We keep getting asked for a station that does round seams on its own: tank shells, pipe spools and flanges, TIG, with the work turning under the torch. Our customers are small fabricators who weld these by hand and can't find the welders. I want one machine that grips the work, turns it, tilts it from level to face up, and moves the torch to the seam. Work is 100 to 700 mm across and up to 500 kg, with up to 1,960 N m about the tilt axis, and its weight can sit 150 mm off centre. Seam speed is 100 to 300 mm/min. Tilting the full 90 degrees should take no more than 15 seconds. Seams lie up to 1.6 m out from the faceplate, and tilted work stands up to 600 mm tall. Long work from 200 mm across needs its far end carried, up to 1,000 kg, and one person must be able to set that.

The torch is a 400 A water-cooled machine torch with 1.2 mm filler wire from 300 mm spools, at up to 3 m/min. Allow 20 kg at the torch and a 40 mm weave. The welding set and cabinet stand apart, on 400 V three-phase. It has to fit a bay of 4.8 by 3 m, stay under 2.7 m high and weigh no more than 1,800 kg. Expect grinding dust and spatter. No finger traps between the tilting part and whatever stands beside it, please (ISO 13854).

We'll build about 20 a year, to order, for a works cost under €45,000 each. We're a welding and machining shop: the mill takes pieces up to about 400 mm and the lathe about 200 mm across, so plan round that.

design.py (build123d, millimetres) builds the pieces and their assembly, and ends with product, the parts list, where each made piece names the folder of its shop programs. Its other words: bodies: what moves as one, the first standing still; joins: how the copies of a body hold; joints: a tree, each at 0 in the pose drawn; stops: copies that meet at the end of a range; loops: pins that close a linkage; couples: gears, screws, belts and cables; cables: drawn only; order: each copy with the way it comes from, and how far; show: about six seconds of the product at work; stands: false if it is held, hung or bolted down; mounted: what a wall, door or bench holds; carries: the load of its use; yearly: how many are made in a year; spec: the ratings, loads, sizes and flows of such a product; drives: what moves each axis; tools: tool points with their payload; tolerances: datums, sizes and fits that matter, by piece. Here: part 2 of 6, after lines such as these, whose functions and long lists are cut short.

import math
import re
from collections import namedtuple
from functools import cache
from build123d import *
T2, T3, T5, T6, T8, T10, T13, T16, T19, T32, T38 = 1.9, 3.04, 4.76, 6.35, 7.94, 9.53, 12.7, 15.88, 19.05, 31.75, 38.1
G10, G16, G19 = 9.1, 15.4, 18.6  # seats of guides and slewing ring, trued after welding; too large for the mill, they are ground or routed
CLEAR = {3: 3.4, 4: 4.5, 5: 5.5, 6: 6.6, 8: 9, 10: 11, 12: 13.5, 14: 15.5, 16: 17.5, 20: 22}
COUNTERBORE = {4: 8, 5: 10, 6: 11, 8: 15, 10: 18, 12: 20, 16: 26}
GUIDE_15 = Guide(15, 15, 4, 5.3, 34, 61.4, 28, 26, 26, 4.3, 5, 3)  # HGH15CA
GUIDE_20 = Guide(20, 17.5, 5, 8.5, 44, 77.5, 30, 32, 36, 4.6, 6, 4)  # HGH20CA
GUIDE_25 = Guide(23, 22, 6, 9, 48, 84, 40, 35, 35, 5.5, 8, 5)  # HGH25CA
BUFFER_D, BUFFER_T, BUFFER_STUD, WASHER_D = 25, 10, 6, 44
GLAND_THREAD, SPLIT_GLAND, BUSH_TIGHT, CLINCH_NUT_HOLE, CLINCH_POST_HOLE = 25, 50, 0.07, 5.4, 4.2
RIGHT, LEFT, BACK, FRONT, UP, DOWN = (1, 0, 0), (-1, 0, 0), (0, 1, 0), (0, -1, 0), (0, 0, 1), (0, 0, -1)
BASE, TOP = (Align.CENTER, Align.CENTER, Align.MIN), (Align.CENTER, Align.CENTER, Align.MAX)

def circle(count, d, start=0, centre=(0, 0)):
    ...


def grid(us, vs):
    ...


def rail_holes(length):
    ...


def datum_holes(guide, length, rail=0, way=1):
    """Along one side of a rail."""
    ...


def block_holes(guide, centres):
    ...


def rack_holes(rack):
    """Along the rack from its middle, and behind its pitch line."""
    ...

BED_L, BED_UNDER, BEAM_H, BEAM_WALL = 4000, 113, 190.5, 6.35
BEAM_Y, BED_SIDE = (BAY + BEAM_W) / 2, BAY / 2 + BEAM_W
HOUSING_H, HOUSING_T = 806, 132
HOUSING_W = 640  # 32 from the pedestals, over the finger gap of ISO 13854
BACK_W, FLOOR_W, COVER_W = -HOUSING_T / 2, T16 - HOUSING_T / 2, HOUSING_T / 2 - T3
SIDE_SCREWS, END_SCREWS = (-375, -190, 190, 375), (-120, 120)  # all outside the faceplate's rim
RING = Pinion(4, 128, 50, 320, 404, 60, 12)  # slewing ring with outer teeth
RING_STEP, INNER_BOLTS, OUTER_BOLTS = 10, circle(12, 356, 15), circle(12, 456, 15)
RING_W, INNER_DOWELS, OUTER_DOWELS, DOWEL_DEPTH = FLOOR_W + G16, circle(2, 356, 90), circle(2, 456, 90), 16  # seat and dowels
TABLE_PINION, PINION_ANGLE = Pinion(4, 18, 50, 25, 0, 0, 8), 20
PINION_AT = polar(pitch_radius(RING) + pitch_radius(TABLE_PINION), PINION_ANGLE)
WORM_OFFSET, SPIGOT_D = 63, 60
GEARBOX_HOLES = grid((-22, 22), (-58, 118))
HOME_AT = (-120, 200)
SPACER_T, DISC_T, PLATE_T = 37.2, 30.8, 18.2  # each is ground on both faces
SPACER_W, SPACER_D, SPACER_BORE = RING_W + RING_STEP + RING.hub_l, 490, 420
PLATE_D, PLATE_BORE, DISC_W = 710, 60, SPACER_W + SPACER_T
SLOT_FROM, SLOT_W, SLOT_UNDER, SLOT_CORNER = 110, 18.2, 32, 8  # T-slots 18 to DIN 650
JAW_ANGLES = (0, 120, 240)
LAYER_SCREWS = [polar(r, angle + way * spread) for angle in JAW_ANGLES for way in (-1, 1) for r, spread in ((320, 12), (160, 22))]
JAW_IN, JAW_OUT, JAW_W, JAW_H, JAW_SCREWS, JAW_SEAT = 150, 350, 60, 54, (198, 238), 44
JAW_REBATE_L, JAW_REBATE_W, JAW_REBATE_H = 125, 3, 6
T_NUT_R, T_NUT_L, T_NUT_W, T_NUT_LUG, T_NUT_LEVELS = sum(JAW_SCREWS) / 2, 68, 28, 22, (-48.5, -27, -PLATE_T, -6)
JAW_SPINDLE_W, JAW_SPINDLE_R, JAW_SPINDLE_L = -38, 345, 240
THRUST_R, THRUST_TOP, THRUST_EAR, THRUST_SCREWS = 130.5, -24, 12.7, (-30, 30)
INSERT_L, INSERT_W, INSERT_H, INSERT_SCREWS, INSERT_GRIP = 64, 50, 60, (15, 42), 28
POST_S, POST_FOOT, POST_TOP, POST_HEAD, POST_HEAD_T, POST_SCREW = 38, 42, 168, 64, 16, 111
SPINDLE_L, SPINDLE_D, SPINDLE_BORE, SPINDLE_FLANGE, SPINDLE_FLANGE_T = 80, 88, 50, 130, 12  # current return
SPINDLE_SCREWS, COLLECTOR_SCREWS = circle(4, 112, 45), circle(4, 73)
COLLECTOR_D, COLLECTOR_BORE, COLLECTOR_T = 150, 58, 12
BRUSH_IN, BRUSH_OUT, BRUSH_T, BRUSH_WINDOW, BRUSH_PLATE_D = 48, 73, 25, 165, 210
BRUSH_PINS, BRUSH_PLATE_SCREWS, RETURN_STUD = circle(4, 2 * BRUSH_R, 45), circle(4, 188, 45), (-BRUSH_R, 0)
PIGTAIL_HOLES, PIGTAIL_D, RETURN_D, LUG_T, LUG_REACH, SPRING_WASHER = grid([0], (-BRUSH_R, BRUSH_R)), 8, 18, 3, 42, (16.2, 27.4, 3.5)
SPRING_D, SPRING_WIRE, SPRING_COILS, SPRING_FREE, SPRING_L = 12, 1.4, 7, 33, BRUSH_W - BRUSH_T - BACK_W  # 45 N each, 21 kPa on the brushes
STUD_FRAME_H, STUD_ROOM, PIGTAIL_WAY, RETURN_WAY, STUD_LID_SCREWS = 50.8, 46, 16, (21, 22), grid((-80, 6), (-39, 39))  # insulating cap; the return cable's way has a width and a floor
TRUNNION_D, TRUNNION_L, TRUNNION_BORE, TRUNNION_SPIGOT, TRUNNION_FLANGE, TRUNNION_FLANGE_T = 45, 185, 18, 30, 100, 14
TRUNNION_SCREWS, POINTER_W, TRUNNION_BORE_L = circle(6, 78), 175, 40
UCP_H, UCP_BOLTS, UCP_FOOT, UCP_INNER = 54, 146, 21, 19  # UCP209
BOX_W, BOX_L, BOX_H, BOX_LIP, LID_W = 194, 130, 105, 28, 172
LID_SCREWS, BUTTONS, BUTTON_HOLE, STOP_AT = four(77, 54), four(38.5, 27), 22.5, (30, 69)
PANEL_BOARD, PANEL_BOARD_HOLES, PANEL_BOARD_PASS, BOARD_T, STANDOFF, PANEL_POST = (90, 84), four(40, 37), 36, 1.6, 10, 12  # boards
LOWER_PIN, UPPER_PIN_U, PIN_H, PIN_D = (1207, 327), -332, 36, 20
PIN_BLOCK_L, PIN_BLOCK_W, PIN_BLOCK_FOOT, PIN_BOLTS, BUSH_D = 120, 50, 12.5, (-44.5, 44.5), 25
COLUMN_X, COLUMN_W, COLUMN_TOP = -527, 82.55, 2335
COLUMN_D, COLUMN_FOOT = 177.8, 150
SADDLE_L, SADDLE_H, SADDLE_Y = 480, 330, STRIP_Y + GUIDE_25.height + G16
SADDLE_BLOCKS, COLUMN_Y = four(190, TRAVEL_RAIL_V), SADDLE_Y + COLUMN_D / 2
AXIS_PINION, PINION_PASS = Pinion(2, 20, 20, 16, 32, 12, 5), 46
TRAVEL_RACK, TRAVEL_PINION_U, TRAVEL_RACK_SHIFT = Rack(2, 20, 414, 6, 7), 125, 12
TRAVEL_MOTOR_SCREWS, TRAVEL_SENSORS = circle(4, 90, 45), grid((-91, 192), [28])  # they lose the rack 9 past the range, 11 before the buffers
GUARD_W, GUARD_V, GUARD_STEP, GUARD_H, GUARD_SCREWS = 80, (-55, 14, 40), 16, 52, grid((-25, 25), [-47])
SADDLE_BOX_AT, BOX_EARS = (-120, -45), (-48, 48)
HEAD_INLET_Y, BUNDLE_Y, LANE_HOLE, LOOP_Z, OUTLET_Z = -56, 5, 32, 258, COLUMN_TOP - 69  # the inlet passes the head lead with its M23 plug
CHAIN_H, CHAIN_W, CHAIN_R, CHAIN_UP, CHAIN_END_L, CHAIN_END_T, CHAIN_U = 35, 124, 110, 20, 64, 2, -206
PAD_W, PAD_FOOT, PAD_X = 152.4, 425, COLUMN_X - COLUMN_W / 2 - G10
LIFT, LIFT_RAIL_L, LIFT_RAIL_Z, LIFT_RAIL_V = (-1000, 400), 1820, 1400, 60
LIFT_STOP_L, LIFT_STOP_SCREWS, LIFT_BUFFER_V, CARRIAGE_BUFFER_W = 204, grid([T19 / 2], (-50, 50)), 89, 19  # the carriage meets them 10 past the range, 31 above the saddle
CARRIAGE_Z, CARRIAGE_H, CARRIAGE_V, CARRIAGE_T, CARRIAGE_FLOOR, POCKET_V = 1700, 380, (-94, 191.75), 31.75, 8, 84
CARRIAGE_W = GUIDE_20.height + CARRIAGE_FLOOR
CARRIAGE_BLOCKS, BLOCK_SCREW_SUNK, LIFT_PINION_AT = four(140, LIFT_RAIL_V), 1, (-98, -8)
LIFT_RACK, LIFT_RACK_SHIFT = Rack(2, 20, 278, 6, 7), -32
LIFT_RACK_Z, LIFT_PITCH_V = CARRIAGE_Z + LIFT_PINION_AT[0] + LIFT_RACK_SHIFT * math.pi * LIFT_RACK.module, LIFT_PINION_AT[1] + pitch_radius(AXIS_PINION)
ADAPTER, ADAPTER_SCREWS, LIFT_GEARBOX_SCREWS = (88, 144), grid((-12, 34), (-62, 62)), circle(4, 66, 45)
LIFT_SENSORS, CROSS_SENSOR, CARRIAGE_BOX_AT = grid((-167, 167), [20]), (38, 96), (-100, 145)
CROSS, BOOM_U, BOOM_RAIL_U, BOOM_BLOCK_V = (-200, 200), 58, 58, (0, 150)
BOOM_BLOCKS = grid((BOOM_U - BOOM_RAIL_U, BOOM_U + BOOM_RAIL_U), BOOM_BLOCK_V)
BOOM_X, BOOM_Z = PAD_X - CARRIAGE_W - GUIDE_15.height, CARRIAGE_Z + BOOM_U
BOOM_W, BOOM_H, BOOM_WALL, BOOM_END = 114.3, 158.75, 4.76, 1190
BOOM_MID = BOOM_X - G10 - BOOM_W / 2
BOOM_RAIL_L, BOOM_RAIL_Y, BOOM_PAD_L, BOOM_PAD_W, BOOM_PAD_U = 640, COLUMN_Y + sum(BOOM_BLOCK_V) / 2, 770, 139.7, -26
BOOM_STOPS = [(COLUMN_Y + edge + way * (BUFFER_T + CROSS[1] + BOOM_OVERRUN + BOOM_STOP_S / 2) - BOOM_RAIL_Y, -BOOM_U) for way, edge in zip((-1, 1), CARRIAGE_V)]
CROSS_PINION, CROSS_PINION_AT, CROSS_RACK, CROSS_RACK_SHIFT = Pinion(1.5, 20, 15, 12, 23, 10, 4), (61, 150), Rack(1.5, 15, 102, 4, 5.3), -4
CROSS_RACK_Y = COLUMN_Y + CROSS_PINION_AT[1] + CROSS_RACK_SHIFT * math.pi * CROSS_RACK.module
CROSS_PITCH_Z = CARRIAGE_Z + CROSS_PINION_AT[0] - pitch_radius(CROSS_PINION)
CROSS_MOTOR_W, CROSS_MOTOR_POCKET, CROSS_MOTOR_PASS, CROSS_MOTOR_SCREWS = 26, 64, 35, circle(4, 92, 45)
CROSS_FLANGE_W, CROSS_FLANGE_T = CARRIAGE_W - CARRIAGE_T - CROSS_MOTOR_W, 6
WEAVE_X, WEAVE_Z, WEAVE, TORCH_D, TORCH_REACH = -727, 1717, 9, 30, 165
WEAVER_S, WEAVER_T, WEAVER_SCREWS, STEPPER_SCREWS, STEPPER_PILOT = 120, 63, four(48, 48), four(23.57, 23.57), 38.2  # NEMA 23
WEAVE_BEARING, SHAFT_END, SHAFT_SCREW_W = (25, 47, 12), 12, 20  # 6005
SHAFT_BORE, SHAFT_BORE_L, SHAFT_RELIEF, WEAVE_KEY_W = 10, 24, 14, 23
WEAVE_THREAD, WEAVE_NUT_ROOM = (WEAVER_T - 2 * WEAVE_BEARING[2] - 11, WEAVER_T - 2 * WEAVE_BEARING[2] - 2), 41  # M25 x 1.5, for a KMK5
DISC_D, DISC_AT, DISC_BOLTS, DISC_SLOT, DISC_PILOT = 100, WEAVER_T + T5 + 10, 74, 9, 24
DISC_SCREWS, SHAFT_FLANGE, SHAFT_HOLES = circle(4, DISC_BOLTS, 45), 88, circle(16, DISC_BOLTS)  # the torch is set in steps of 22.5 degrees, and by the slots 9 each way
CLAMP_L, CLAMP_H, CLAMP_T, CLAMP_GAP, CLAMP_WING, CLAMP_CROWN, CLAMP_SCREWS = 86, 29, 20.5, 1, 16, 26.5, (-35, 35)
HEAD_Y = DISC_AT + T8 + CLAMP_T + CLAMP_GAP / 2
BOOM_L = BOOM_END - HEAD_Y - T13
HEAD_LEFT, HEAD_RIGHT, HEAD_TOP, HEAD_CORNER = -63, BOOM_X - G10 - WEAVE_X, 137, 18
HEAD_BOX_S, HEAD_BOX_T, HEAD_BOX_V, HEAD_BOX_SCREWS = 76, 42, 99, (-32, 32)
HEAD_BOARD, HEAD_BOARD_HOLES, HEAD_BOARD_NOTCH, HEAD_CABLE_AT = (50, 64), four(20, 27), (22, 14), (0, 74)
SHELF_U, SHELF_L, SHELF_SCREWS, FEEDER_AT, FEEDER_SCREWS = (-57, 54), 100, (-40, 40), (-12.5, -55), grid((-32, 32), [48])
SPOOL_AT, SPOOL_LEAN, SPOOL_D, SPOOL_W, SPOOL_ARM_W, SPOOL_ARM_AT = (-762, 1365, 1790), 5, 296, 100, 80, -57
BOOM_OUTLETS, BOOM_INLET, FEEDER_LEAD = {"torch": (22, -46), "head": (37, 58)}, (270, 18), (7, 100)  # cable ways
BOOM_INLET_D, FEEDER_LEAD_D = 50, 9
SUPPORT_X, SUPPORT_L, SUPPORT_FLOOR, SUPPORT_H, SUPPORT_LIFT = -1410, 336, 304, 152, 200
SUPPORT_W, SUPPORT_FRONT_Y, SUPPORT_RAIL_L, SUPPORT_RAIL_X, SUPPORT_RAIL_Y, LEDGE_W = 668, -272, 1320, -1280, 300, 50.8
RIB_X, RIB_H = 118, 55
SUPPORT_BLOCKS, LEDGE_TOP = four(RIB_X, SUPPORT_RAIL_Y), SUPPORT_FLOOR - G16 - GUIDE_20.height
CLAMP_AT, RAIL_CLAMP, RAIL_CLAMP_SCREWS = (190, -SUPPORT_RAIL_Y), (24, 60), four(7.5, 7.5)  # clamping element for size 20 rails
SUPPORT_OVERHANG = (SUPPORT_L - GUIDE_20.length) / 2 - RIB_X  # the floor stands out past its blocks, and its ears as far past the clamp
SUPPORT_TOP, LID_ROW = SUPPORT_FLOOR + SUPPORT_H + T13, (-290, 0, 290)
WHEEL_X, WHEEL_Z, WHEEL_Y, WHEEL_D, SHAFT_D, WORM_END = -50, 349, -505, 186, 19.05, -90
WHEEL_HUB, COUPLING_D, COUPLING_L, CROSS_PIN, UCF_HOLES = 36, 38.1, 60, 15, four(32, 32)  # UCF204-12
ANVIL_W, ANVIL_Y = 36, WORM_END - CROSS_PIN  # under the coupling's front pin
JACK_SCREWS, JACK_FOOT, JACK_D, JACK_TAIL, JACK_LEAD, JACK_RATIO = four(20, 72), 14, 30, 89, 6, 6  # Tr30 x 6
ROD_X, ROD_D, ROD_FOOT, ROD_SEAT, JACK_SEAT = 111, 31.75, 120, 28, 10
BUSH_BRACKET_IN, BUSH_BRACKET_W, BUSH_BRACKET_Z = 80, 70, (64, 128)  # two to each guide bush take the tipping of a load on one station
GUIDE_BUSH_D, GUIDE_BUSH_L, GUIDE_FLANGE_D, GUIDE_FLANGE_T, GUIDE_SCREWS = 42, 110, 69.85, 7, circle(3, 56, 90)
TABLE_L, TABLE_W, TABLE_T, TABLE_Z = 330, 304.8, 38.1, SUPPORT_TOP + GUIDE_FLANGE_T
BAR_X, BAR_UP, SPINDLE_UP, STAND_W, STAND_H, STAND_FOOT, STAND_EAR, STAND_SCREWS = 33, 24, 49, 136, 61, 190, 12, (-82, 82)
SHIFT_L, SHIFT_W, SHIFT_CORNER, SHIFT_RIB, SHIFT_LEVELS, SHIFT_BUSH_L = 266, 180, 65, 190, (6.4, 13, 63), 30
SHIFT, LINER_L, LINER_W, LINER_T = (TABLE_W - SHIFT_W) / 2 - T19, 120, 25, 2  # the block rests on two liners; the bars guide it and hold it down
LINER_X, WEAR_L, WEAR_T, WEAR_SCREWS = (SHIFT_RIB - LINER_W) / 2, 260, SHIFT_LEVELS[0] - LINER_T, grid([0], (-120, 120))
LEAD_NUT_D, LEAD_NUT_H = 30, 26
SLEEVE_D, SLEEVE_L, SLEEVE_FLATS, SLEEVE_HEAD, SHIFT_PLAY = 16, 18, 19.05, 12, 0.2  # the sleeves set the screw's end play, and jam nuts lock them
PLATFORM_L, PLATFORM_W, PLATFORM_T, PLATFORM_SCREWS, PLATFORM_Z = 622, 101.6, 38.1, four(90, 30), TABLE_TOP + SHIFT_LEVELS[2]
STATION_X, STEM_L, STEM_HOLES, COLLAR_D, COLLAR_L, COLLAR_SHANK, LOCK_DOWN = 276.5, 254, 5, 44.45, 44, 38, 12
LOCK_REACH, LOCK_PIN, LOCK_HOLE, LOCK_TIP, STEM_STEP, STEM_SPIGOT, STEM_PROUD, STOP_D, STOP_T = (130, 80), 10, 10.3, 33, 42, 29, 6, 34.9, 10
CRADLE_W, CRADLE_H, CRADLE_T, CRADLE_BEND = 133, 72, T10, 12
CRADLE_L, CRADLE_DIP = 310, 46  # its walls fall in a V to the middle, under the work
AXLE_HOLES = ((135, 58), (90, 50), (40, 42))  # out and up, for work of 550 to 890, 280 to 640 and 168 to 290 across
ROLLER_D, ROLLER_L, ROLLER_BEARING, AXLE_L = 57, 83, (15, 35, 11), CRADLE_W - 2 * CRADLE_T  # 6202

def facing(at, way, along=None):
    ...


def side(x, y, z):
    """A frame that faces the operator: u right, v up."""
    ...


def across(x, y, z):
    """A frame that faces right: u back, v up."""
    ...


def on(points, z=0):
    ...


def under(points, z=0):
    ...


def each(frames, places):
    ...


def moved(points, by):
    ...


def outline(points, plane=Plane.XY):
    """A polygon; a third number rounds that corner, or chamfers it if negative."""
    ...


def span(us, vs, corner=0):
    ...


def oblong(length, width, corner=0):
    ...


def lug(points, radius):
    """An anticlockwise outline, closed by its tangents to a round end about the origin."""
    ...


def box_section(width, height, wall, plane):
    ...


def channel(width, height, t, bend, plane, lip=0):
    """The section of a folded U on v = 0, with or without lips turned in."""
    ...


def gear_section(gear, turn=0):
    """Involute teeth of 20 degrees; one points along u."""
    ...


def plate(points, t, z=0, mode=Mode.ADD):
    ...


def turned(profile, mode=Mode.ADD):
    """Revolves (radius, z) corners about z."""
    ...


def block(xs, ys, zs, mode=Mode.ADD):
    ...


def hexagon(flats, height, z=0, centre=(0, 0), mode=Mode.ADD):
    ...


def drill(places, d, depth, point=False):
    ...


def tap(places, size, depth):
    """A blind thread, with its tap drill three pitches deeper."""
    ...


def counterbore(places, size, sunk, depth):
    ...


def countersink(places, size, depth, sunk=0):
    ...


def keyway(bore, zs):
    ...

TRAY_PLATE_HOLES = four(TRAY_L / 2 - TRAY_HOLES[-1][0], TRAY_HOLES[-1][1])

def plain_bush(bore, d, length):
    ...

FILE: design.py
def make_console_panel():
    with BuildPart() as part:
        plate(oblong(LID_W, BOX_L - 4, 4), T2)
        drill(on(BUTTONS, T2), BUTTON_HOLE, T2)
        drill(on(LID_SCREWS, T2), CLEAR[4], T2)
    return part.part


def make_panel_board():
    with BuildPart() as part:
        plate(oblong(*PANEL_BOARD), BOARD_T)
        drill(on(PANEL_BOARD_HOLES, BOARD_T), 3.2, BOARD_T)
        drill(on([(0, 0)], BOARD_T), PANEL_BOARD_PASS, BOARD_T)
    return part.part


# ---- Spindle housing
def make_housing_back():
    with BuildPart() as part:
        plate(oblong(HOUSING_H, HOUSING_W, 3), T16)
        drill(on([(0, 0)], T16), BRUSH_WINDOW, T16)
        drill(on([PINION_AT], T16), SPIGOT_D + 1, T16)  # with room to set the mesh
        drill(on(INNER_BOLTS + moved(grid(PIN_BOLTS, [0]), (UPPER_PIN_U, 0)), T16), 12, T16)
        drill(on(moved(GEARBOX_HOLES, PINION_AT), T16), 8, T16)
        drill(on(BRUSH_PLATE_SCREWS, T16), 6, T16)
        drill(on([HOME_AT], T16), 18, T16)  # M18 x 1
        drill(on(INNER_DOWELS, T16), 10, T16)
    return part.part


def make_ring_seat():
    with BuildPart() as part:
        turned(span((RING.bore / 2, RING.hub_d / 2), (0, G16)))
        drill(on(INNER_BOLTS, G16), 12, G16)  # tapped and reamed with the housing's back
        drill(on(INNER_DOWELS, G16), 10, G16)
    return part.part


@cache
def make_housing_side():
    with BuildPart() as part:
        plate(span((-HOUSING_H / 2, HOUSING_H / 2), (FLOOR_W, COVER_W)), T19, -T19 / 2)
        drill(on([(0, 0)], T19 / 2), TRUNNION_SPIGOT, T19)
        drill(on(TRUNNION_SCREWS, T19 / 2), 10, T19)
        tap([facing((u, COVER_W, 0), BACK) for u in SIDE_SCREWS], 5, 10)
    return part.part


@cache
def make_housing_end():
    with BuildPart() as part:
        plate(span((T19 - HOUSING_W / 2, HOUSING_W / 2 - T19), (FLOOR_W, COVER_W)), T10, -T10 / 2)
        tap([facing((u, COVER_W, 0), BACK) for u in END_SCREWS], 5, 10)
    return part.part


COVER_SCREWS = grid(SIDE_SCREWS, ((T19 - HOUSING_W) / 2, (HOUSING_W - T19) / 2)) + grid(((T10 - HOUSING_H) / 2, (HOUSING_H - T10) / 2), END_SCREWS)


@cache
def make_housing_cover():  # each half slides out from behind the faceplate
    with BuildPart() as part:
        plate(span((0.5, HOUSING_H / 2), (-HOUSING_W / 2, HOUSING_W / 2), 3), T3)
        drill(on([(0, 0)], T3), SPACER_D + 6, T3)
        drill(on([p for p in COVER_SCREWS if p[0] > 0], T3), CLEAR[5], T3)
    return part.part


TRUNNION_SHOULDER = BEAM_Y - UCP_INNER - HOUSING_W / 2


@cache
def make_trunnion():
    r, spigot, bore = TRUNNION_D / 2, TRUNNION_SPIGOT / 2 - 0.05, TRUNNION_BORE / 2
    with BuildPart() as part:
        turned([(0, -15), (spigot, -15, -1), (spigot, 0), (TRUNNION_FLANGE / 2, 0, -1), (TRUNNION_FLANGE / 2, TRUNNION_FLANGE_T, -1), (27, TRUNNION_FLANGE_T, 3),
                (27, TRUNNION_SHOULDER, -0.5), (r, TRUNNION_SHOULDER), (r, TRUNNION_L, -1), (0, TRUNNION_L)])
        drill(on([(0, 0)], TRUNNION_L), TRUNNION_BORE, TRUNNION_BORE_L, point=True)
        drill(on(TRUNNION_SCREWS, TRUNNION_FLANGE_T), CLEAR[10], TRUNNION_FLANGE_T)
        pointer, mark = (Rot(0, 0, angle) * facing((r, 0, POINTER_W), RIGHT) for angle in (90, 225))
        drill([pointer], 5, r - bore + 1)
        drill([mark], 10, 4)  # the edge of this one mark checks the zero of the tilt's encoder
    return part.part


def pinion(gear):
    extrude(gear_section(gear), amount=gear.face, dir=UP)
    if gear.hub_l:
        turned([(0, 0), (0, -gear.hub_l), (gear.hub_d / 2, -gear.hub_l, -0.5), (gear.hub_d / 2, 0)])
        drill([facing((-gear.hub_d / 2, 0, -gear.hub_l / 2), LEFT)], gear.screw, gear.hub_d / 2)
    r = gear.bore / 2
    turned([(0, -gear.hub_l), (r + 0.5, -gear.hub_l), (r, 0.5 - gear.hub_l), (r, gear.face - 0.5), (r + 0.5, gear.face), (0, gear.face)], Mode.SUBTRACT)
    keyway(gear.bore, (-gear.hub_l, gear.face))


def make_table_pinion():
    with BuildPart() as part:
        pinion(TABLE_PINION)
    return part.part


@cache
def make_axis_pinion():
    with BuildPart() as part:
        pinion(AXIS_PINION)
    return part.part


def make_cross_pinion():
    with BuildPart() as part:
        pinion(CROSS_PINION)
    return part.part


def make_spacer_ring():
    with BuildPart() as part:
        turned(span((SPACER_BORE / 2, SPACER_D / 2), (0, SPACER_T)))
        drill(on(OUTER_BOLTS, SPACER_T), CLEAR[12], SPACER_T)
        drill(on(OUTER_DOWELS, SPACER_T), 12, SPACER_T)
    return part.part


def slotted_disc(t, slot):
    Cylinder(PLATE_D / 2, t, align=BASE)
    drill(on([(0, 0)], t), PLATE_BORE, t)
    drill(on(OUTER_DOWELS, t), 12, t)
    for angle in JAW_ANGLES:
        extrude(outline(span((SLOT_FROM - slot / 2, PLATE_D), (-slot / 2, slot / 2), SLOT_CORNER), Plane.XY.rotated((0, 0, angle))), amount=t, mode=Mode.SUBTRACT)


def make_faceplate(slot=SLOT_W):  # too large for lathe and mill, so two cut layers form the T-slots
    with BuildPart() as part:
        slotted_disc(PLATE_T, slot)
        drill(on(OUTER_BOLTS, PLATE_T), COUNTERBORE[12], PLATE_T)
        countersink(on(LAYER_SCREWS, PLATE_T), 10, PLATE_T)
    return part.part


THRUST_HOLES = each([Rot(0, 0, angle) for angle in JAW_ANGLES], under(grid([THRUST_R], THRUST_SCREWS)))


def make_faceplate_back():
    with BuildPart() as part:
        slotted_disc(DISC_T, SLOT_UNDER)
        drill(on(circle(3, 280, 60), DISC_T), 120, DISC_T)
        drill(on(OUTER_BOLTS, DISC_T), CLEAR[12], DISC_T)
        tap(on(LAYER_SCREWS, DISC_T), 10, 20)
        tap(under(SPINDLE_SCREWS), 8, 16)
        tap(THRUST_HOLES, 10, 20)
    return part.part


def make_hollow_shaft():
    bore, front, rear = SPINDLE_BORE / 2, PLATE_BORE / 2 - 0.5, COLLECTOR_BORE / 2 - 0.03
    with BuildPart() as part:
        turned([(bore, -5, -0.5), (front, -5, -1), (front, 0), (SPINDLE_FLANGE / 2, 0, -1), (SPINDLE_FLANGE / 2, SPINDLE_FLANGE_T, -1), (SPINDLE_D / 2, SPINDLE_FLANGE_T, 2),
                (SPINDLE_D / 2, SPINDLE_L, -0.5), (rear, SPINDLE_L), (rear, SPINDLE_L + 5, -0.5), (bore, SPINDLE_L + 5, -0.5)])
        drill(on(SPINDLE_SCREWS, SPINDLE_FLANGE_T), CLEAR[8], SPINDLE_FLANGE_T)
        tap(on(COLLECTOR_SCREWS, SPINDLE_L), 6, 13)
    return part.part


def make_collector():
    with BuildPart() as part:
        turned([(COLLECTOR_BORE / 2, 0, -0.6), (COLLECTOR_D / 2, 0, -0.5), (COLLECTOR_D / 2, COLLECTOR_T, -0.5), (COLLECTOR_BORE / 2, COLLECTOR_T, -0.5)])
        counterbore(on(COLLECTOR_SCREWS, COLLECTOR_T), 6, 6.5, COLLECTOR_T)
    return part.part


def make_brush_plate():
    with BuildPart() as part:
        Cylinder(BRUSH_PLATE_D / 2, T13, align=BASE)
        drill(on([(0, 0)], T13), SPINDLE_BORE, T13)  # for the purge hose
        drill(on(BRUSH_PINS, T13), 6, T13)
        drill(on(PIGTAIL_HOLES, T13), PIGTAIL_D + 2, T13)
        drill(on(BRUSH_PLATE_SCREWS, T13), CLEAR[6], T13)
        drill(on([RETURN_STUD], T13), CLEAR[16], T13)
        drill(on(STUD_LID_SCREWS, T13), 6, T13)
    return part.part


def stud_cap(height):
    """Lies on the brush plate's back, and leaves the purge hose its way."""
    half = [(13, 74, 5), (-26, 74), (-48, 52), (-89, 52, 5)]
    plate(half + [(p[0], -p[1], *p[2:]) for p in reversed(half)], height)
    drill(on([(0, 0)], height), SPINDLE_BORE, height)
    drill(on(STUD_LID_SCREWS, height), CLEAR[6], height)


def make_stud_frame():
    u, r = RETURN_STUD[0], PIGTAIL_WAY / 2
    width, floor = RETURN_WAY
    with BuildPart() as part:
        stud_cap(STUD_FRAME_H)
        drill(on([RETURN_STUD], STUD_FRAME_H), STUD_ROOM, STUD_FRAME_H)
        for angle in (-45, 45):  # the bare leads to the brushes
            way = outline(span((0, math.dist(RETURN_STUD, PIGTAIL_HOLES[0]) + r), (-r, r), r - 0.01), Plane(Pos(*RETURN_STUD) * Rot(0, 0, angle)))
            extrude(way, amount=STUD_FRAME_H, mode=Mode.SUBTRACT)
        block((u - width / 2, u + width / 2), (-60, 0), (floor, STUD_FRAME_H), Mode.SUBTRACT)
    return part.part


def make_stud_lid():
    with BuildPart() as part:
        stud_cap(T6)
    return part.part


@cache
def make_brush_spring():
    with BuildPart() as part:
        Cylinder(SPRING_D / 2, SPRING_L, align=BASE)
        drill(on([(0, 0)], SPRING_L), SPRING_D - 2 * SPRING_WIRE, SPRING_L)
    return part.part


@cache
def make_jaw():
    """The origin is under its inner end. Its spindle moves it 40 in and 105 out, and two screws lock it.

    The inserts grip pipe of 90 to 380, the pads on the posts shells of 490 to 800; turned round, the posts take the sizes between.
    """
    length, half = JAW_OUT - JAW_IN, JAW_W / 2
    base = [(0, JAW_REBATE_W - half), (JAW_REBATE_L - 8, JAW_REBATE_W - half, 12), (JAW_REBATE_L, -half), (length, -half)]
    with BuildPart() as part:
        block((0, length), (-half, half), (JAW_REBATE_H, JAW_H))
        plate(base + [(p[0], -p[1], *p[2:]) for p in reversed(base)], JAW_REBATE_H)
        block((0, length - 50), (0.15 - SLOT_W / 2, SLOT_W / 2 - 0.15), (-4, 0))  # tenon
        block((length - POST_S, length), (-half, half), (POST_FOOT, JAW_H), Mode.SUBTRACT)  # the post is welded all round into this step
        block((JAW_SCREWS[0] - JAW_IN - 16, JAW_SCREWS[1] - JAW_IN + 16), (-half, half), (-4, 0), Mode.SUBTRACT)
        counterbore(on(grid([r - JAW_IN for r in JAW_SCREWS], [0]), JAW_H), 16, JAW_H - JAW_SEAT, JAW_H)
        tap([facing((0, 0, w), LEFT) for w in INSERT_SCREWS], 8, 15)
    return part.part


@cache
def make_t_nut():  # for T-slots 18 to DIN 650; the jaw's spindle runs in its lug
    (low, foot, neck, top), u, v = T_NUT_LEVELS, T_NUT_L / 2, T_NUT_W / 2
    with BuildPart() as part:
        block((-u, u), (0.25 - SLOT_W / 2, SLOT_W / 2 - 0.25), (neck, top))
        block((-u, u), (-v, v), (foot, neck))
        block((-T_NUT_LUG / 2, T_NUT_LUG / 2), (-v, v), (low, foot))
        drill(on(grid([r - T_NUT_R for r in JAW_SCREWS], [0]), top), 16, top - foot)
        drill([across(T_NUT_LUG / 2, 0, JAW_SPINDLE_W)], 12, T_NUT_LUG)
    return part.part


@cache
def make_thrust_block():
    """Stands on the faceplate's back, with v into the slot."""
    slot = PLATE_T + DISC_T
    right = [(THRUST_SCREWS[1] + 12, -THRUST_EAR, 3), (THRUST_SCREWS[1] + 12, 0), (T_NUT_W / 2, 0), (T_NUT_W / 2, slot + THRUST_TOP, 3)]
    with BuildPart() as part:
        plate(right + [(-p[0], *p[1:]) for p in reversed(right)], T19, -T19 / 2)
        drill(on([(0, slot + JAW_SPINDLE_W)], T19 / 2), 12.5, T19)
        drill([facing((u, -THRUST_EAR, 0), FRONT) for u in THRUST_SCREWS], CLEAR[10], THRUST_EAR)
    return part.part


@cache
def make_jaw_insert():
    with BuildPart() as part:
        plate([(0, -INSERT_W / 2), (0, INSERT_W / 2), (-INSERT_L, INSERT_W / 2, -10), (-INSERT_L, -INSERT_W / 2, -10)], INSERT_H)
        counterbore([facing((-INSERT_L, 0, w), LEFT) for w in INSERT_SCREWS], 8, INSERT_L - INSERT_GRIP, INSERT_L)
    return part.part


GRIP_HOLE, SIDE_HOLE = facing((POST_S / 2, POST_SCREW - POST_FOOT, 0), RIGHT), Pos(0, POST_SCREW - POST_FOOT, POST_S / 2)


@cache
def make_jaw_post():
    """Lies along v from its foot."""
    half, head, top = POST_S / 2, POST_HEAD / 2, POST_TOP - POST_FOOT
    right = [(half, 0), (half, top - POST_HEAD_T, 7), (head, top - POST_HEAD_T), (head, top, -2)]
    with BuildPart() as part:
        plate(right + [(-p[0], *p[1:]) for p in reversed(right)], POST_S, -half)
        drill([GRIP_HOLE], 12, POST_S)
        drill([SIDE_HOLE], 10, POST_S)
    return part.part


# ---- Column and carriage
def make_saddle():
    with BuildPart() as part:
        plate(oblong(SADDLE_L, SADDLE_H, 10), G16)
        drill(on(block_holes(GUIDE_25, SADDLE_BLOCKS), G16), CLEAR[6], G16)
        drill(on([(TRAVEL_PINION_U, 0)], G16), PINION_PASS + 1, G16)
        drill(on(moved(GUARD_SCREWS, (TRAVEL_PINION_U, 0)), G16), CLEAR[6], G16)
        drill(on(moved(TRAVEL_MOTOR_SCREWS, (TRAVEL_PINION_U, 0)), G16), 6, G16)
        drill(on(moved(grid([0], BOX_EARS), SADDLE_BOX_AT), G16), 5, G16)
        drill(on(TRAVEL_SENSORS, G16), 18, G16)  # M18 x 1
    return part.part


def make_chain_arm():  # draws the energy chain
    u, reach = CHAIN_END_L / 2, CHAIN_W / 2 + 8
    with BuildPart() as part:
        plate([(-u, -COLUMN_D / 2), (u, -COLUMN_D / 2), (u, reach, 6), (-u, reach, 6)], T6, -T6)
        drill(on(TRAY_PLATE_HOLES), 4, T6)
    return part.part


def make_pinion_guard():
    low, step, high = GUARD_V
    with BuildPart() as part:
        plate(span((-GUARD_W / 2, GUARD_W / 2), (low, high)), GUARD_H)
        block((-GUARD_W, GUARD_W), (step, high), (GUARD_STEP, GUARD_H), Mode.SUBTRACT)  # for the rack
        drill(on([(0, 0)], GUARD_H), PINION_PASS + 4, GUARD_H)
        tap(under(GUARD_SCREWS), 6, 12)
    return part.part


COLUMN_L = COLUMN_TOP - T16 - COLUMN_FOOT
COLUMN_GROMMET = facing((-COLUMN_W / 2, HEAD_INLET_Y, LOOP_Z - COLUMN_FOOT), LEFT)  # cable ways
COLUMN_GLANDS = [facing((-COLUMN_W / 2, BUNDLE_Y, LOOP_Z - COLUMN_FOOT), LEFT), facing((0, COLUMN_D / 2, OUTLET_Z - COLUMN_FOOT), BACK, UP)]  # the outlet lies above the sweep of the cross motor


def make_column():
    with BuildPart() as part:
        extrude(box_section(COLUMN_W, COLUMN_D, BEAM_WALL, Plane.XY), amount=COLUMN_L)
        drill([COLUMN_GROMMET], LANE_HOLE, BEAM_WALL)
        drill(COLUMN_GLANDS, SPLIT_GLAND, BEAM_WALL)
    return part.part


def make_column_cap():
    with BuildPart() as part:
        plate(oblong(COLUMN_W, COLUMN_D, 6), T16)
        drill(on([(-G10 / 2, 0)], T16), 12, T16)  # in the middle of column and pad
    return part.part


PAD_L, PAD_Z = COLUMN_TOP - PAD_FOOT, (COLUMN_TOP + PAD_FOOT) / 2
LIFT_RACK_AT = Pos(LIFT_RACK_Z, LIFT_PITCH_V) * Rot(0, 0, 180)
LIFT_DATUM = moved(datum_holes(GUIDE_20, LIFT_RAIL_L, -LIFT_RAIL_V), (LIFT_RAIL_Z, 0))
LIFT_STOPS = [Pos(LIFT_RAIL_Z, 0) * Rot(0, 0, angle) * Pos(LIFT_RAIL_L / 2, 0) for angle in (180, 0)]
LIFT_BUFFERS = [facing((0, way * LIFT_BUFFER_V, CARRIAGE_BUFFER_W), LEFT) for way in (-1, 1)]


def make_column_pad():
    floor = Pos(-PAD_Z, 0)
    with BuildPart() as part:
        Box(PAD_L, PAD_W, G10, align=TOP)
        drill(each(floor * Pos(LIFT_RAIL_Z, 0), on(grid(rail_holes(LIFT_RAIL_L), (-LIFT_RAIL_V, LIFT_RAIL_V)))), GUIDE_20.screw, G10)
        drill(each(floor * LIFT_RACK_AT, on(rack_holes(LIFT_RACK))), LIFT_RACK.screw, G10)
        drill(each(floor, each(LIFT_STOPS, on(LIFT_STOP_SCREWS))), 8, G10)
        drill(each(floor, on(LIFT_DATUM)), GUIDE_20.datum, G10)
    return part.part


@cache
def make_lift_stop():
    """Its face is at the rails' end, and u runs on from there."""
    with BuildPart() as part:
        block((0, T19), (-LIFT_STOP_L / 2, LIFT_STOP_L / 2), (0, T32))
        drill(on(LIFT_STOP_SCREWS, T32), CLEAR[8], T32)
        drill(LIFT_BUFFERS, BUFFER_STUD, T19)
    return part.part


BOOM_BLOCK_HOLES = block_holes(GUIDE_15, BOOM_BLOCKS)
BOOM_BUFFERS = [facing((0, edge, CARRIAGE_BUFFER_W), way) for edge, way in zip(CARRIAGE_V, (FRONT, BACK))]


def make_carriage():
    inner, floor = CARRIAGE_W - CARRIAGE_T, GUIDE_20.height
    with BuildPart() as part:
        block((-CARRIAGE_H / 2, CARRIAGE_H / 2), CARRIAGE_V, (inner, CARRIAGE_W))
        block((-CARRIAGE_H / 2, CARRIAGE_H / 2), (-POCKET_V, POCKET_V), (inner, floor), Mode.SUBTRACT)
        countersink(on(block_holes(GUIDE_20, CARRIAGE_BLOCKS), CARRIAGE_W), 5, CARRIAGE_FLOOR, BLOCK_SCREW_SUNK)
        drill(on(BOOM_BLOCK_HOLES, CARRIAGE_W), CLEAR[4], CARRIAGE_T)
        drill(under([p for p in BOOM_BLOCK_HOLES if p[1] > POCKET_V], inner), COUNTERBORE[4], floor - inner)
        drill(on([LIFT_PINION_AT], CARRIAGE_W), PINION_PASS, CARRIAGE_FLOOR)
        drill(on(moved(ADAPTER_SCREWS, LIFT_PINION_AT), CARRIAGE_W), 6, CARRIAGE_FLOOR)
        drill(under([CROSS_PINION_AT], inner), CROSS_MOTOR_POCKET, 0.5 - CROSS_FLANGE_W)
        drill(on([CROSS_PINION_AT], CARRIAGE_W), CROSS_MOTOR_PASS, CARRIAGE_T)
        tap(under(moved(CROSS_MOTOR_SCREWS, CROSS_PINION_AT), inner), 5, 12)
        drill(on(LIFT_SENSORS + [CROSS_SENSOR], CARRIAGE_W), 12, CARRIAGE_T)  # M12 x 1
        drill(on([CARRIAGE_BOX_AT], CARRIAGE_W), 30, CARRIAGE_T)
        tap(under(moved(grid(BOX_EARS, [0]), CARRIAGE_BOX_AT), inner), 5, 12)
        drill(BOOM_BUFFERS[:1], BUFFER_STUD, -CARRIAGE_V[0] - POCKET_V)
        tap(BOOM_BUFFERS[1:], BUFFER_STUD, 11)
    return part.part


def make_lift_adapter():
    with BuildPart() as part:
        plate(oblong(*ADAPTER, 5), T13)
        drill(on([(0, 0)], T13), PINION_PASS + 1, T13)
        drill(on(ADAPTER_SCREWS, T13), CLEAR[6], T13)
        countersink(under(LIFT_GEARBOX_SCREWS), 5, T13)
    return part.part


# ---- Boom and head
HOSE_HOLE, LEAD_HOLE = across(BOOM_W / 2, BOOM_INLET[0] - HEAD_Y - T13, BOOM_INLET[1]), Pos(WEAVE_X + FEEDER_LEAD[0] - BOOM_MID, FEEDER_LEAD[1] - T13, BOOM_H / 2)


def make_boom():
    with BuildPart() as part:
        extrude(box_section(BOOM_W, BOOM_H, BOOM_WALL, Plane.XZ), amount=-BOOM_L)
        drill([HOSE_HOLE], BOOM_INLET_D, BOOM_WALL)
        drill([LEAD_HOLE], FEEDER_LEAD_D, BOOM_WALL)
    return part.part

CROSS_RACK_AT = Pos(CROSS_RACK_Y - BOOM_RAIL_Y, CROSS_PITCH_Z - BOOM_Z)
BOOM_DATUM = datum_holes(GUIDE_15, BOOM_RAIL_L, BOOM_RAIL_U, -1)


def make_boom_pad():
    rails = Pos(-BOOM_PAD_U, 0)
    with BuildPart() as part:
        Box(BOOM_PAD_L, BOOM_PAD_W, G10, align=TOP)
        drill(each(rails, on(grid(rail_holes(BOOM_RAIL_L), (-BOOM_RAIL_U, BOOM_RAIL_U))) + each(CROSS_RACK_AT, on(rack_holes(CROSS_RACK)))), 4, G10)
        drill(each(rails, on(BOOM_STOPS)), 10, G10)
        drill(each(rails, on(BOOM_DATUM)), GUIDE_15.datum, G10)
    return part.part


def make_head_plate():
    with BuildPart() as part:
        plate([(HEAD_LEFT, -WEAVER_S / 2, 3), (HEAD_RIGHT, -WEAVER_S / 2, -HEAD_CORNER), (HEAD_RIGHT, HEAD_TOP, -HEAD_CORNER), (HEAD_LEFT, HEAD_TOP, 3)], T13, -T13)
        plate(oblong(60, 60, 3), T13, -T13, Mode.SUBTRACT)  # the weaver's motor stands in the boom
        drill(on(WEAVER_SCREWS), 6, T13)
        drill(on(grid(HEAD_BOX_SCREWS, [HEAD_BOX_V])), 4, T13)
        tap(on(moved(HEAD_BOARD_HOLES, (0, HEAD_BOX_V))), 3, 8)
        drill(on([HEAD_CABLE_AT]), 22, T13)
        tap([facing((u, HEAD_TOP, -T13 / 2), BACK) for u in SHELF_SCREWS], 6, 15)
    return part.part


def make_boom_end():
    with BuildPart() as part:
        plate(oblong(BOOM_W, BOOM_H, 2 * BOOM_WALL), T10, -T10)
        drill(on([BOOM_OUTLETS["head"]]), GLAND_THREAD, T10)
        drill(on([BOOM_OUTLETS["torch"]]), SPLIT_GLAND, T10)
    return part.part


def make_spool_arm():
    reach = SPOOL_AT[1] - BOOM_END - T10
    with BuildPart() as part:
        extrude(lug([(SPOOL_ARM_W / 2, -reach), (-SPOOL_ARM_W / 2, -reach)][::-1], 25), amount=T10, dir=DOWN)
        drill(on([(0, 0)]), CLEAR[12], T10)
    return part.part


def make_weaver_body():
    _, seat, width = WEAVE_BEARING
    with BuildPart() as part:
        plate(oblong(WEAVER_S, WEAVER_S, 4), WEAVER_T)
        drill(on([(0, 0)], WEAVER_T), seat, 2 * width)
        drill(on([(0, 0)], WEAVER_T), WEAVE_NUT_ROOM, WEAVER_T - WEAVE_THREAD[0])
        drill(under([(0, 0)]), STEPPER_PILOT, WEAVER_T)
        drill(on(WEAVER_SCREWS, WEAVER_T), CLEAR[6], WEAVER_T)
        tap(under(STEPPER_SCREWS), 5, 12)
        drill([facing((0, -WEAVER_S / 2, SHAFT_SCREW_W), FRONT)], 7, WEAVER_S / 2)  # for the set screw's key
    return part.part


def make_weaver_cover():
    with BuildPart() as part:
        plate(oblong(WEAVER_S, WEAVER_S, 4), T5)
        drill(on([(0, 0)], T5), 41, T5)
        drill(on(WEAVER_SCREWS, T5), CLEAR[6], T5)
    return part.part


def make_weaver_shaft():
    r, head, (start, end) = WEAVE_BEARING[0] / 2, WEAVER_T + T5 + 1, WEAVE_THREAD
    seat, pilot = r + 0.003, DISC_PILOT / 2 - 0.02  # k5, f7
    with BuildPart() as part:
        turned([(0, SHAFT_END), (9, SHAFT_END, -0.5), (9, start), (seat, start, -1), (seat, end), (r - 1.15, end), (r - 1.15, end + 3), (seat, end + 3, -0.5), (seat, WEAVER_T),
                (15, WEAVER_T), (15, head), (SHAFT_FLANGE / 2, head, -0.5), (SHAFT_FLANGE / 2, DISC_AT, -0.5), (pilot, DISC_AT), (pilot, DISC_AT + 4, -0.5), (0, DISC_AT + 4)])
        drill(under([(0, 0)], SHAFT_END), SHAFT_BORE, SHAFT_BORE_L)
        drill(on([(0, 0)], DISC_AT + 4), SHAFT_RELIEF, DISC_AT + 4 - SHAFT_END - SHAFT_BORE_L)  # lets the broach through
        keyway(SHAFT_BORE, (SHAFT_END, SHAFT_END + SHAFT_BORE_L))
        drill([facing((0, -9, SHAFT_SCREW_W), FRONT)], 4, 9)
        drill(on(SHAFT_HOLES, DISC_AT), 8, DISC_AT - head)
    return part.part


def make_weaver_disc():
    with BuildPart() as part:
        Cylinder(DISC_D / 2, T8, align=BASE)
        with BuildSketch():
            for angle in (32, 118, 212, 298):
                SlotArc(Edge.make_circle(DISC_BOLTS / 2, start_angle=angle, end_angle=angle + 30), DISC_SLOT)
        extrude(amount=T8, mode=Mode.SUBTRACT)
        drill(on([(0, 0)], T8), DISC_PILOT, T8)
        drill(on(grid(CLAMP_SCREWS, [0]), T8), 5, T8)
    return part.part


def clamp_half(profile, grip):
    """Lies along v from the torch's axis."""
    plate(profile, CLAMP_H, -CLAMP_H / 2)
    drill(on([(0, 0)], CLAMP_H / 2), TORCH_D, CLAMP_H)
    drill([facing((u, grip + CLAMP_GAP / 2, 0), BACK) for u in CLAMP_SCREWS], CLEAR[5], grip)


def make_torch_saddle():
    with BuildPart() as part:
        clamp_half(span((-CLAMP_L / 2, CLAMP_L / 2), (CLAMP_GAP / 2, CLAMP_GAP / 2 + CLAMP_T)), CLAMP_T)
    return part.part


def make_torch_cap():
    low = CLAMP_GAP / 2
    right = [(CLAMP_L / 2, low), (CLAMP_L / 2, low + CLAMP_WING, 2), (22, low + CLAMP_WING, 6), (22, low + CLAMP_CROWN, 4)]
    with BuildPart() as part:
        clamp_half(right + [(-p[0], *p[1:]) for p in reversed(right)], CLAMP_WING)
    return part.part


def make_head_box():
    with BuildPart() as part:
        plate(oblong(HEAD_BOX_S, HEAD_BOX_S, 3), HEAD_BOX_T)
        plate(oblong(HEAD_BOARD[0] + 4, HEAD_BOARD[1] + 5, 7), HEAD_BOX_T - 3, mode=Mode.SUBTRACT)
        counterbore(on(grid(HEAD_BOX_SCREWS, [0]), HEAD_BOX_T), 4, 4.5, HEAD_BOX_T)
    return part.part


def make_head_board():
    with BuildPart() as part:
        plate(oblong(*HEAD_BOARD, -3), BOARD_T)
        plate(span((-HEAD_BOARD_NOTCH[0] / 2, HEAD_BOARD_NOTCH[0] / 2), (-HEAD_BOARD[1], HEAD_BOARD_NOTCH[1] - HEAD_BOARD[1] / 2), -2), BOARD_T, mode=Mode.SUBTRACT)
        drill(on(HEAD_BOARD_HOLES, BOARD_T), 3.2, BOARD_T)
    return part.part


def make_feeder_shelf():
    with BuildPart() as part:
        plate(span(SHELF_U, (T13 - SHELF_L, T13), 3), T19)
        countersink(on(grid(SHELF_SCREWS, [T13 / 2]), T19), 6, T19)
        drill(on(moved(FEEDER_SCREWS, FEEDER_AT), T19), 5, T19)
    return part.part


# ---- Roller support
RODS = grid((-ROD_X, ROD_X), [0])
TOP_SCREWS = grid(((T16 - SUPPORT_L) / 2, (SUPPORT_L - T16) / 2), LID_ROW)


def make_support_floor():
    u, v, (ear_u, ear_v) = SUPPORT_L / 2, SUPPORT_W / 2, moved([CLAMP_AT], (RAIL_CLAMP[0] / 2 + SUPPORT_OVERHANG, RAIL_CLAMP[1] / 2))[0]
    with BuildPart() as part:
        plate([(-u, -v, 3), (ear_u, -v, 3), (ear_u, ear_v, 3), (u, ear_v), (u, -ear_v), (ear_u, -ear_v, 3), (ear_u, v, 3), (-u, v, 3)], G16, -G16)
        drill(on(RODS + [(0, 0)]), 40, G16)
        for way in (-1, 1):
            plate(span((-115, 115), sorted((way * 125, way * 250)), 25), G16, -G16, Mode.SUBTRACT)
        plate(moved([p[:2] for p in oblong(ANVIL_W, 2 * ANVIL_W)], (WHEEL_X, ANVIL_Y - ANVIL_W)), G16, -G16, Mode.SUBTRACT)  # an anvil backs the coupling through this notch
        drill(on([(WHEEL_X, ANVIL_Y)]), ANVIL_W, G16)
        drill(on(block_holes(GUIDE_20, SUPPORT_BLOCKS)), CLEAR[5], G16)
        drill(on(JACK_SCREWS), 10, G16)
        countersink(on(moved(RAIL_CLAMP_SCREWS, CLAMP_AT)), 5, G16)
    return part.part


@cache
def make_support_rib():
    reach = SUPPORT_W / 2 + SUPPORT_FRONT_Y - 8
    with BuildPart() as part:
        plate([(0, 0), (0, RIB_H), (-3, RIB_H), (-reach, 3), (-reach, 0)], T10, -T10 / 2)
    return part.part


@cache
def make_bush_bracket():
    inner, outer, v = BUSH_BRACKET_IN - ROD_X, SUPPORT_L / 2 - T16 - ROD_X, BUSH_BRACKET_W / 2
    with BuildPart() as part:
        plate([(inner, -v, 20), (outer, -v), (outer, v), (inner, v, 20)], T13)
        drill(on([(0, 0)], T13), GUIDE_BUSH_D, T13)
    return part.part


@cache
def make_support_side():
    with BuildPart() as part:
        plate(span((-SUPPORT_W / 2, SUPPORT_W / 2), (0, SUPPORT_H)), T16, -T16 / 2)
        tap([facing((u, SUPPORT_H, 0), BACK) for u in LID_ROW], 6, 15)
    return part.part


WHEEL_UV = (WHEEL_X, WHEEL_Z - SUPPORT_FLOOR)


def support_end():
    plate(span((T16 - SUPPORT_L / 2, SUPPORT_L / 2 - T16), (0, SUPPORT_H)), T10, -T10)


def make_support_front():
    with BuildPart() as part:
        support_end()
        drill(on([WHEEL_UV]), 30, T10)
        drill(on(moved(UCF_HOLES, WHEEL_UV)), 10, T10)
    return part.part


def make_support_back():
    with BuildPart() as part:
        support_end()
    return part.part


def make_support_top():
    with BuildPart() as part:
        plate(oblong(SUPPORT_L, SUPPORT_W, 3), T13, -T13)
        drill(on(RODS + [(0, 0)]), GUIDE_BUSH_D + 1, T13)
        drill(on([p for rod in RODS for p in moved(GUIDE_SCREWS, rod)]), 5, T13)
        drill(on(TOP_SCREWS), CLEAR[6], T13)
    return part.part


@cache
def make_guide_bush():
    bore, seat, foot = ROD_D / 2 + 0.04, GUIDE_BUSH_D / 2 - 0.02, GUIDE_FLANGE_T - GUIDE_BUSH_L
    with BuildPart() as part:
        turned([(bore, foot, -0.5), (seat, foot, -1), (seat, 0), (GUIDE_FLANGE_D / 2 - 0.4, 0), (GUIDE_FLANGE_D / 2 - 0.4, GUIDE_FLANGE_T, -0.5), (bore, GUIDE_FLANGE_T, -1)])
        countersink(on(GUIDE_SCREWS, GUIDE_FLANGE_T), 5, GUIDE_FLANGE_T)
    return part.part


def ground_bar(d, length):
    turned([(0, 0), (d / 2, 0, -1), (d / 2, -length, -1), (0, -length)])


@cache
def make_guide_rod():
    with BuildPart() as part:
        ground_bar(ROD_D, TABLE_Z + ROD_SEAT - ROD_FOOT)
        tap(on([(0, 0)]), 16, 29)
    return part.part


WEAR_STRIPS = on(grid((-LINER_X, LINER_X), [0]))


def make_lift_table():
    with BuildPart() as part:
        Box(TABLE_L, TABLE_W, TABLE_T, align=BASE)
        drill(under(RODS), ROD_D + 0.05, ROD_SEAT)
        drill(on(RODS, TABLE_T), CLEAR[16], TABLE_T)
        drill(under([(0, 0)]), JACK_D + 0.5, JACK_SEAT)
        counterbore(on([(0, 0)], TABLE_T), 12, 13, TABLE_T)
        tap(on(grid(STAND_SCREWS, ((T19 - TABLE_W) / 2, (TABLE_W - T19) / 2)), TABLE_T), 8, 20)
        tap(each(WEAR_STRIPS, on(WEAR_SCREWS, TABLE_T)), 4, 10)
    return part.part


@cache
def make_wear_strip():
    with BuildPart() as part:
        plate(oblong(LINER_W, WEAR_L, 3), WEAR_T)
        countersink(on(WEAR_SCREWS, WEAR_T), 4, WEAR_T, 0.2)
    return part.part


BARS = grid((-BAR_X, BAR_X), [BAR_UP])


@cache
def make_bar_stand():
    right = [(STAND_FOOT / 2, 0), (STAND_FOOT / 2, STAND_EAR, 2), (STAND_W / 2, STAND_EAR, 3), (STAND_W / 2, STAND_H, 3)]
    with BuildPart() as part:
        plate(right + [(-p[0], *p[1:]) for p in reversed(right)], T19, -T19 / 2)
        drill(on(BARS, T19 / 2), SHAFT_D, T19)
        drill(on([(0, SPINDLE_UP)], T19 / 2), SLEEVE_D, T19)
        drill([facing((u, STAND_EAR, 0), BACK) for u in STAND_SCREWS], CLEAR[8], STAND_EAR)
    return part.part


@cache
def make_cross_bar():
    with BuildPart() as part:
        ground_bar(SHAFT_D, TABLE_W)
        tap(on([(0, 0)]) + under([(0, 0)], -TABLE_W), 8, 18)
    return part.part


LEAD_NUT_UP = SHIFT_LEVELS[2] - LEAD_NUT_H - 0.5


def make_shift_block():
    low, step, top = SHIFT_LEVELS
    with BuildPart() as part:
        plate(oblong(SHIFT_L, SHIFT_W, -SHIFT_CORNER), top - step, step)
        plate(oblong(SHIFT_RIB, SHIFT_W, (SHIFT_L - SHIFT_RIB) / 2 - SHIFT_CORNER), step - low, low)
        drill([side(u, -SHIFT_W / 2, v) for u, v in BARS], BUSH_D, SHIFT_W)
        drill([side(0, -SHIFT_W / 2, SPINDLE_UP)], CLEAR[12], SHIFT_W)
        drill(on([(0, 0)], top), LEAD_NUT_D, top - LEAD_NUT_UP)
        tap(on(PLATFORM_SCREWS, top), 10, 22)
    return part.part


LEAD_THREAD = side(0, -LEAD_NUT_D / 2, SPINDLE_UP - LEAD_NUT_UP)


def make_lead_nut():  # a barrel nut, which the platform shuts in
    r = LEAD_NUT_D / 2 - 0.03
    with BuildPart() as part:
        turned([(0, 0), (r, 0, -1), (r, LEAD_NUT_H, -1), (0, LEAD_NUT_H)])
        drill([LEAD_THREAD], 12, LEAD_NUT_D)
    return part.part


@cache
def make_shift_sleeve():  # turns with the shift screw, as its journal and thrust collar
    r = SLEEVE_D / 2 - 0.03
    with BuildPart() as part:
        turned([(0, -SLEEVE_L), (r, -SLEEVE_L, -0.5), (r, 0), (0, 0)])
        hexagon(SLEEVE_FLATS, SLEEVE_HEAD)
        drill(on([(0, 0)], SLEEVE_HEAD), 12, SLEEVE_HEAD + SLEEVE_L)
    return part.part


@cache
def make_shift_bush():
    with BuildPart() as part:
        plain_bush(SHAFT_D + 0.09, BUSH_D + BUSH_TIGHT, SHIFT_BUSH_L)
    return part.part


LOCK_HOLES = [facing((way * PLATFORM_L / 2, 0, PLATFORM_T - LOCK_DOWN), (way, 0, 0)) for way in (-1, 1)]


def make_platform():
    with BuildPart() as part:
        Box(PLATFORM_L, PLATFORM_W, PLATFORM_T, align=BASE)
        drill(on(grid((-STATION_X, STATION_X), [0]), PLATFORM_T), COLLAR_SHANK, PLATFORM_T)
        countersink(on(PLATFORM_SCREWS, PLATFORM_T), 10, PLATFORM_T)
        drill(LOCK_HOLES, 12, PLATFORM_L / 2 - STATION_X)
        drill(LOCK_HOLES, LOCK_HOLE, PLATFORM_L / 2 - STATION_X + LOCK_TIP + 2, point=True)
    return part.part


@cache
def make_stem_collar():
    bore, shank, top = ROD_D / 2 + 0.05, COLLAR_SHANK / 2 - 0.03, PLATFORM_T - 0.5
    with BuildPart() as part:
        turned([(bore, -COLLAR_L, -0.5), (COLLAR_D / 2, -COLLAR_L, -1), (COLLAR_D / 2, 0), (shank, 0), (shank, top, -0.5), (bore, top, -0.5)])
        drill([facing((shank, 0, PLATFORM_T - LOCK_DOWN), RIGHT)], LOCK_HOLE, 2 * shank)
    return part.part


@cache
def make_stem():
    """Its spigot is welded into the cradle's floor, from above."""
    spigot, top = STEM_SPIGOT / 2 - 0.1, CRADLE_T + STEM_PROUD
    with BuildPart() as part:
        turned([(0, top), (spigot, top, -1), (spigot, 0), (ROD_D / 2, 0), (ROD_D / 2, -STEM_L, -1), (0, -STEM_L)])
        tap(under([(0, 0)], -STEM_L), 12, 24)
        drill([facing((ROD_D / 2, 0, -LOCK_DOWN - k * STEM_STEP), RIGHT) for k in range(STEM_HOLES)], LOCK_HOLE, ROD_D)
    return part.part


@cache
def make_stem_stop():
    with BuildPart() as part:
        plain_bush(CLEAR[12], STOP_D, STOP_T)
    return part.part


LOCK_D, LOCK_THREAD, LOCK_BAR = 12.7, (COLLAR_SHANK / 2, COLLAR_SHANK / 2 + 23), 7


def stem_lock(reach):
    """Its pin goes right through stem and collar, into the platform's far side; z runs out from the stem's axis."""
    r, (start, end) = LOCK_PIN / 2, LOCK_THREAD
    turned([(0, -LOCK_TIP), (r, -LOCK_TIP, -1.5), (r, start), (6, start, -0.6), (6, end + 3), (LOCK_D / 2, end + 3.5), (LOCK_D / 2, reach, -1), (0, reach)])
    drill([facing((LOCK_D / 2, 0, reach - LOCK_BAR), RIGHT)], 5, LOCK_D)


def make_long_lock():
    with BuildPart() as part:
        stem_lock(LOCK_REACH[0])
    return part.part


def make_short_lock():
    with BuildPart() as part:
        stem_lock(LOCK_REACH[1])
    return part.part


@cache
def make_cradle():
    with BuildPart() as part:
        extrude(channel(CRADLE_W, CRADLE_H, CRADLE_T, CRADLE_BEND, Plane.XZ), amount=CRADLE_L / 2, both=True)
        extrude(outline([(-CRADLE_L / 2, CRADLE_H), (0, CRADLE_DIP), (CRADLE_L / 2, CRADLE_H)], Plane.YZ), amount=CRADLE_W, both=True, mode=Mode.SUBTRACT)
        drill([across(CRADLE_W / 2, way * y, z) for y, z in AXLE_HOLES for way in (-1, 1)], CLEAR[8], CRADLE_W)
        drill(on([(0, 0)], CRADLE_T), STEM_SPIGOT, CRADLE_T)
    return part.part


@cache
def make_roller():
    (_, seat, width), end = ROLLER_BEARING, ROLLER_L / 2
    tight = seat / 2 - 0.005  # K7
    half = [(seat / 2 - 2.5, end - width), (tight, end - width), (tight, end, -0.5), (ROLLER_D / 2, end, -1.5)]
    with BuildPart() as part:
        turned(half + [(p[0], -p[1], *p[2:]) for p in reversed(half)])
    return part.part


@cache
def make_roller_axle():
    (bore, _, width), end = ROLLER_BEARING, AXLE_L / 2 - 0.1
    easy = bore / 2 - 0.006  # g6
    half = [(9.525, ROLLER_L / 2 - width), (easy, ROLLER_L / 2 - width), (easy, end, -0.8), (0, end)]
    with BuildPart() as part:
        turned(half + [(p[0], -p[1], *p[2:]) for p in reversed(half)])
        tap(on([(0, 0)], end) + under([(0, 0)], -end), 8, 19)
    return part.part


@cache
def make_roller_spacer():
    with BuildPart() as part:
        plain_bush(ROLLER_BEARING[0] + 0.5, 20.64, (AXLE_L - ROLLER_L) / 2)
    return part.part


WHEEL_SHAFT_L = WORM_END - WHEEL_Y + WHEEL_HUB


def make_wheel_shaft():
    with BuildPart() as part:
        ground_bar(SHAFT_D, WHEEL_SHAFT_L)
        drill([facing((0, SHAFT_D / 2, z), BACK) for z in (CROSS_PIN - WHEEL_SHAFT_L, 12 - WHEEL_HUB)], 6, SHAFT_D)
    return part.part


def make_coupling():
    with BuildPart() as part:
        plain_bush(SHAFT_D + 0.03, COUPLING_D, COUPLING_L)
        drill([facing((0, COUPLING_D / 2, COUPLING_L / 2 + z), BACK) for z in (-CROSS_PIN, CROSS_PIN)], 6, COUPLING_D)
    return part.part
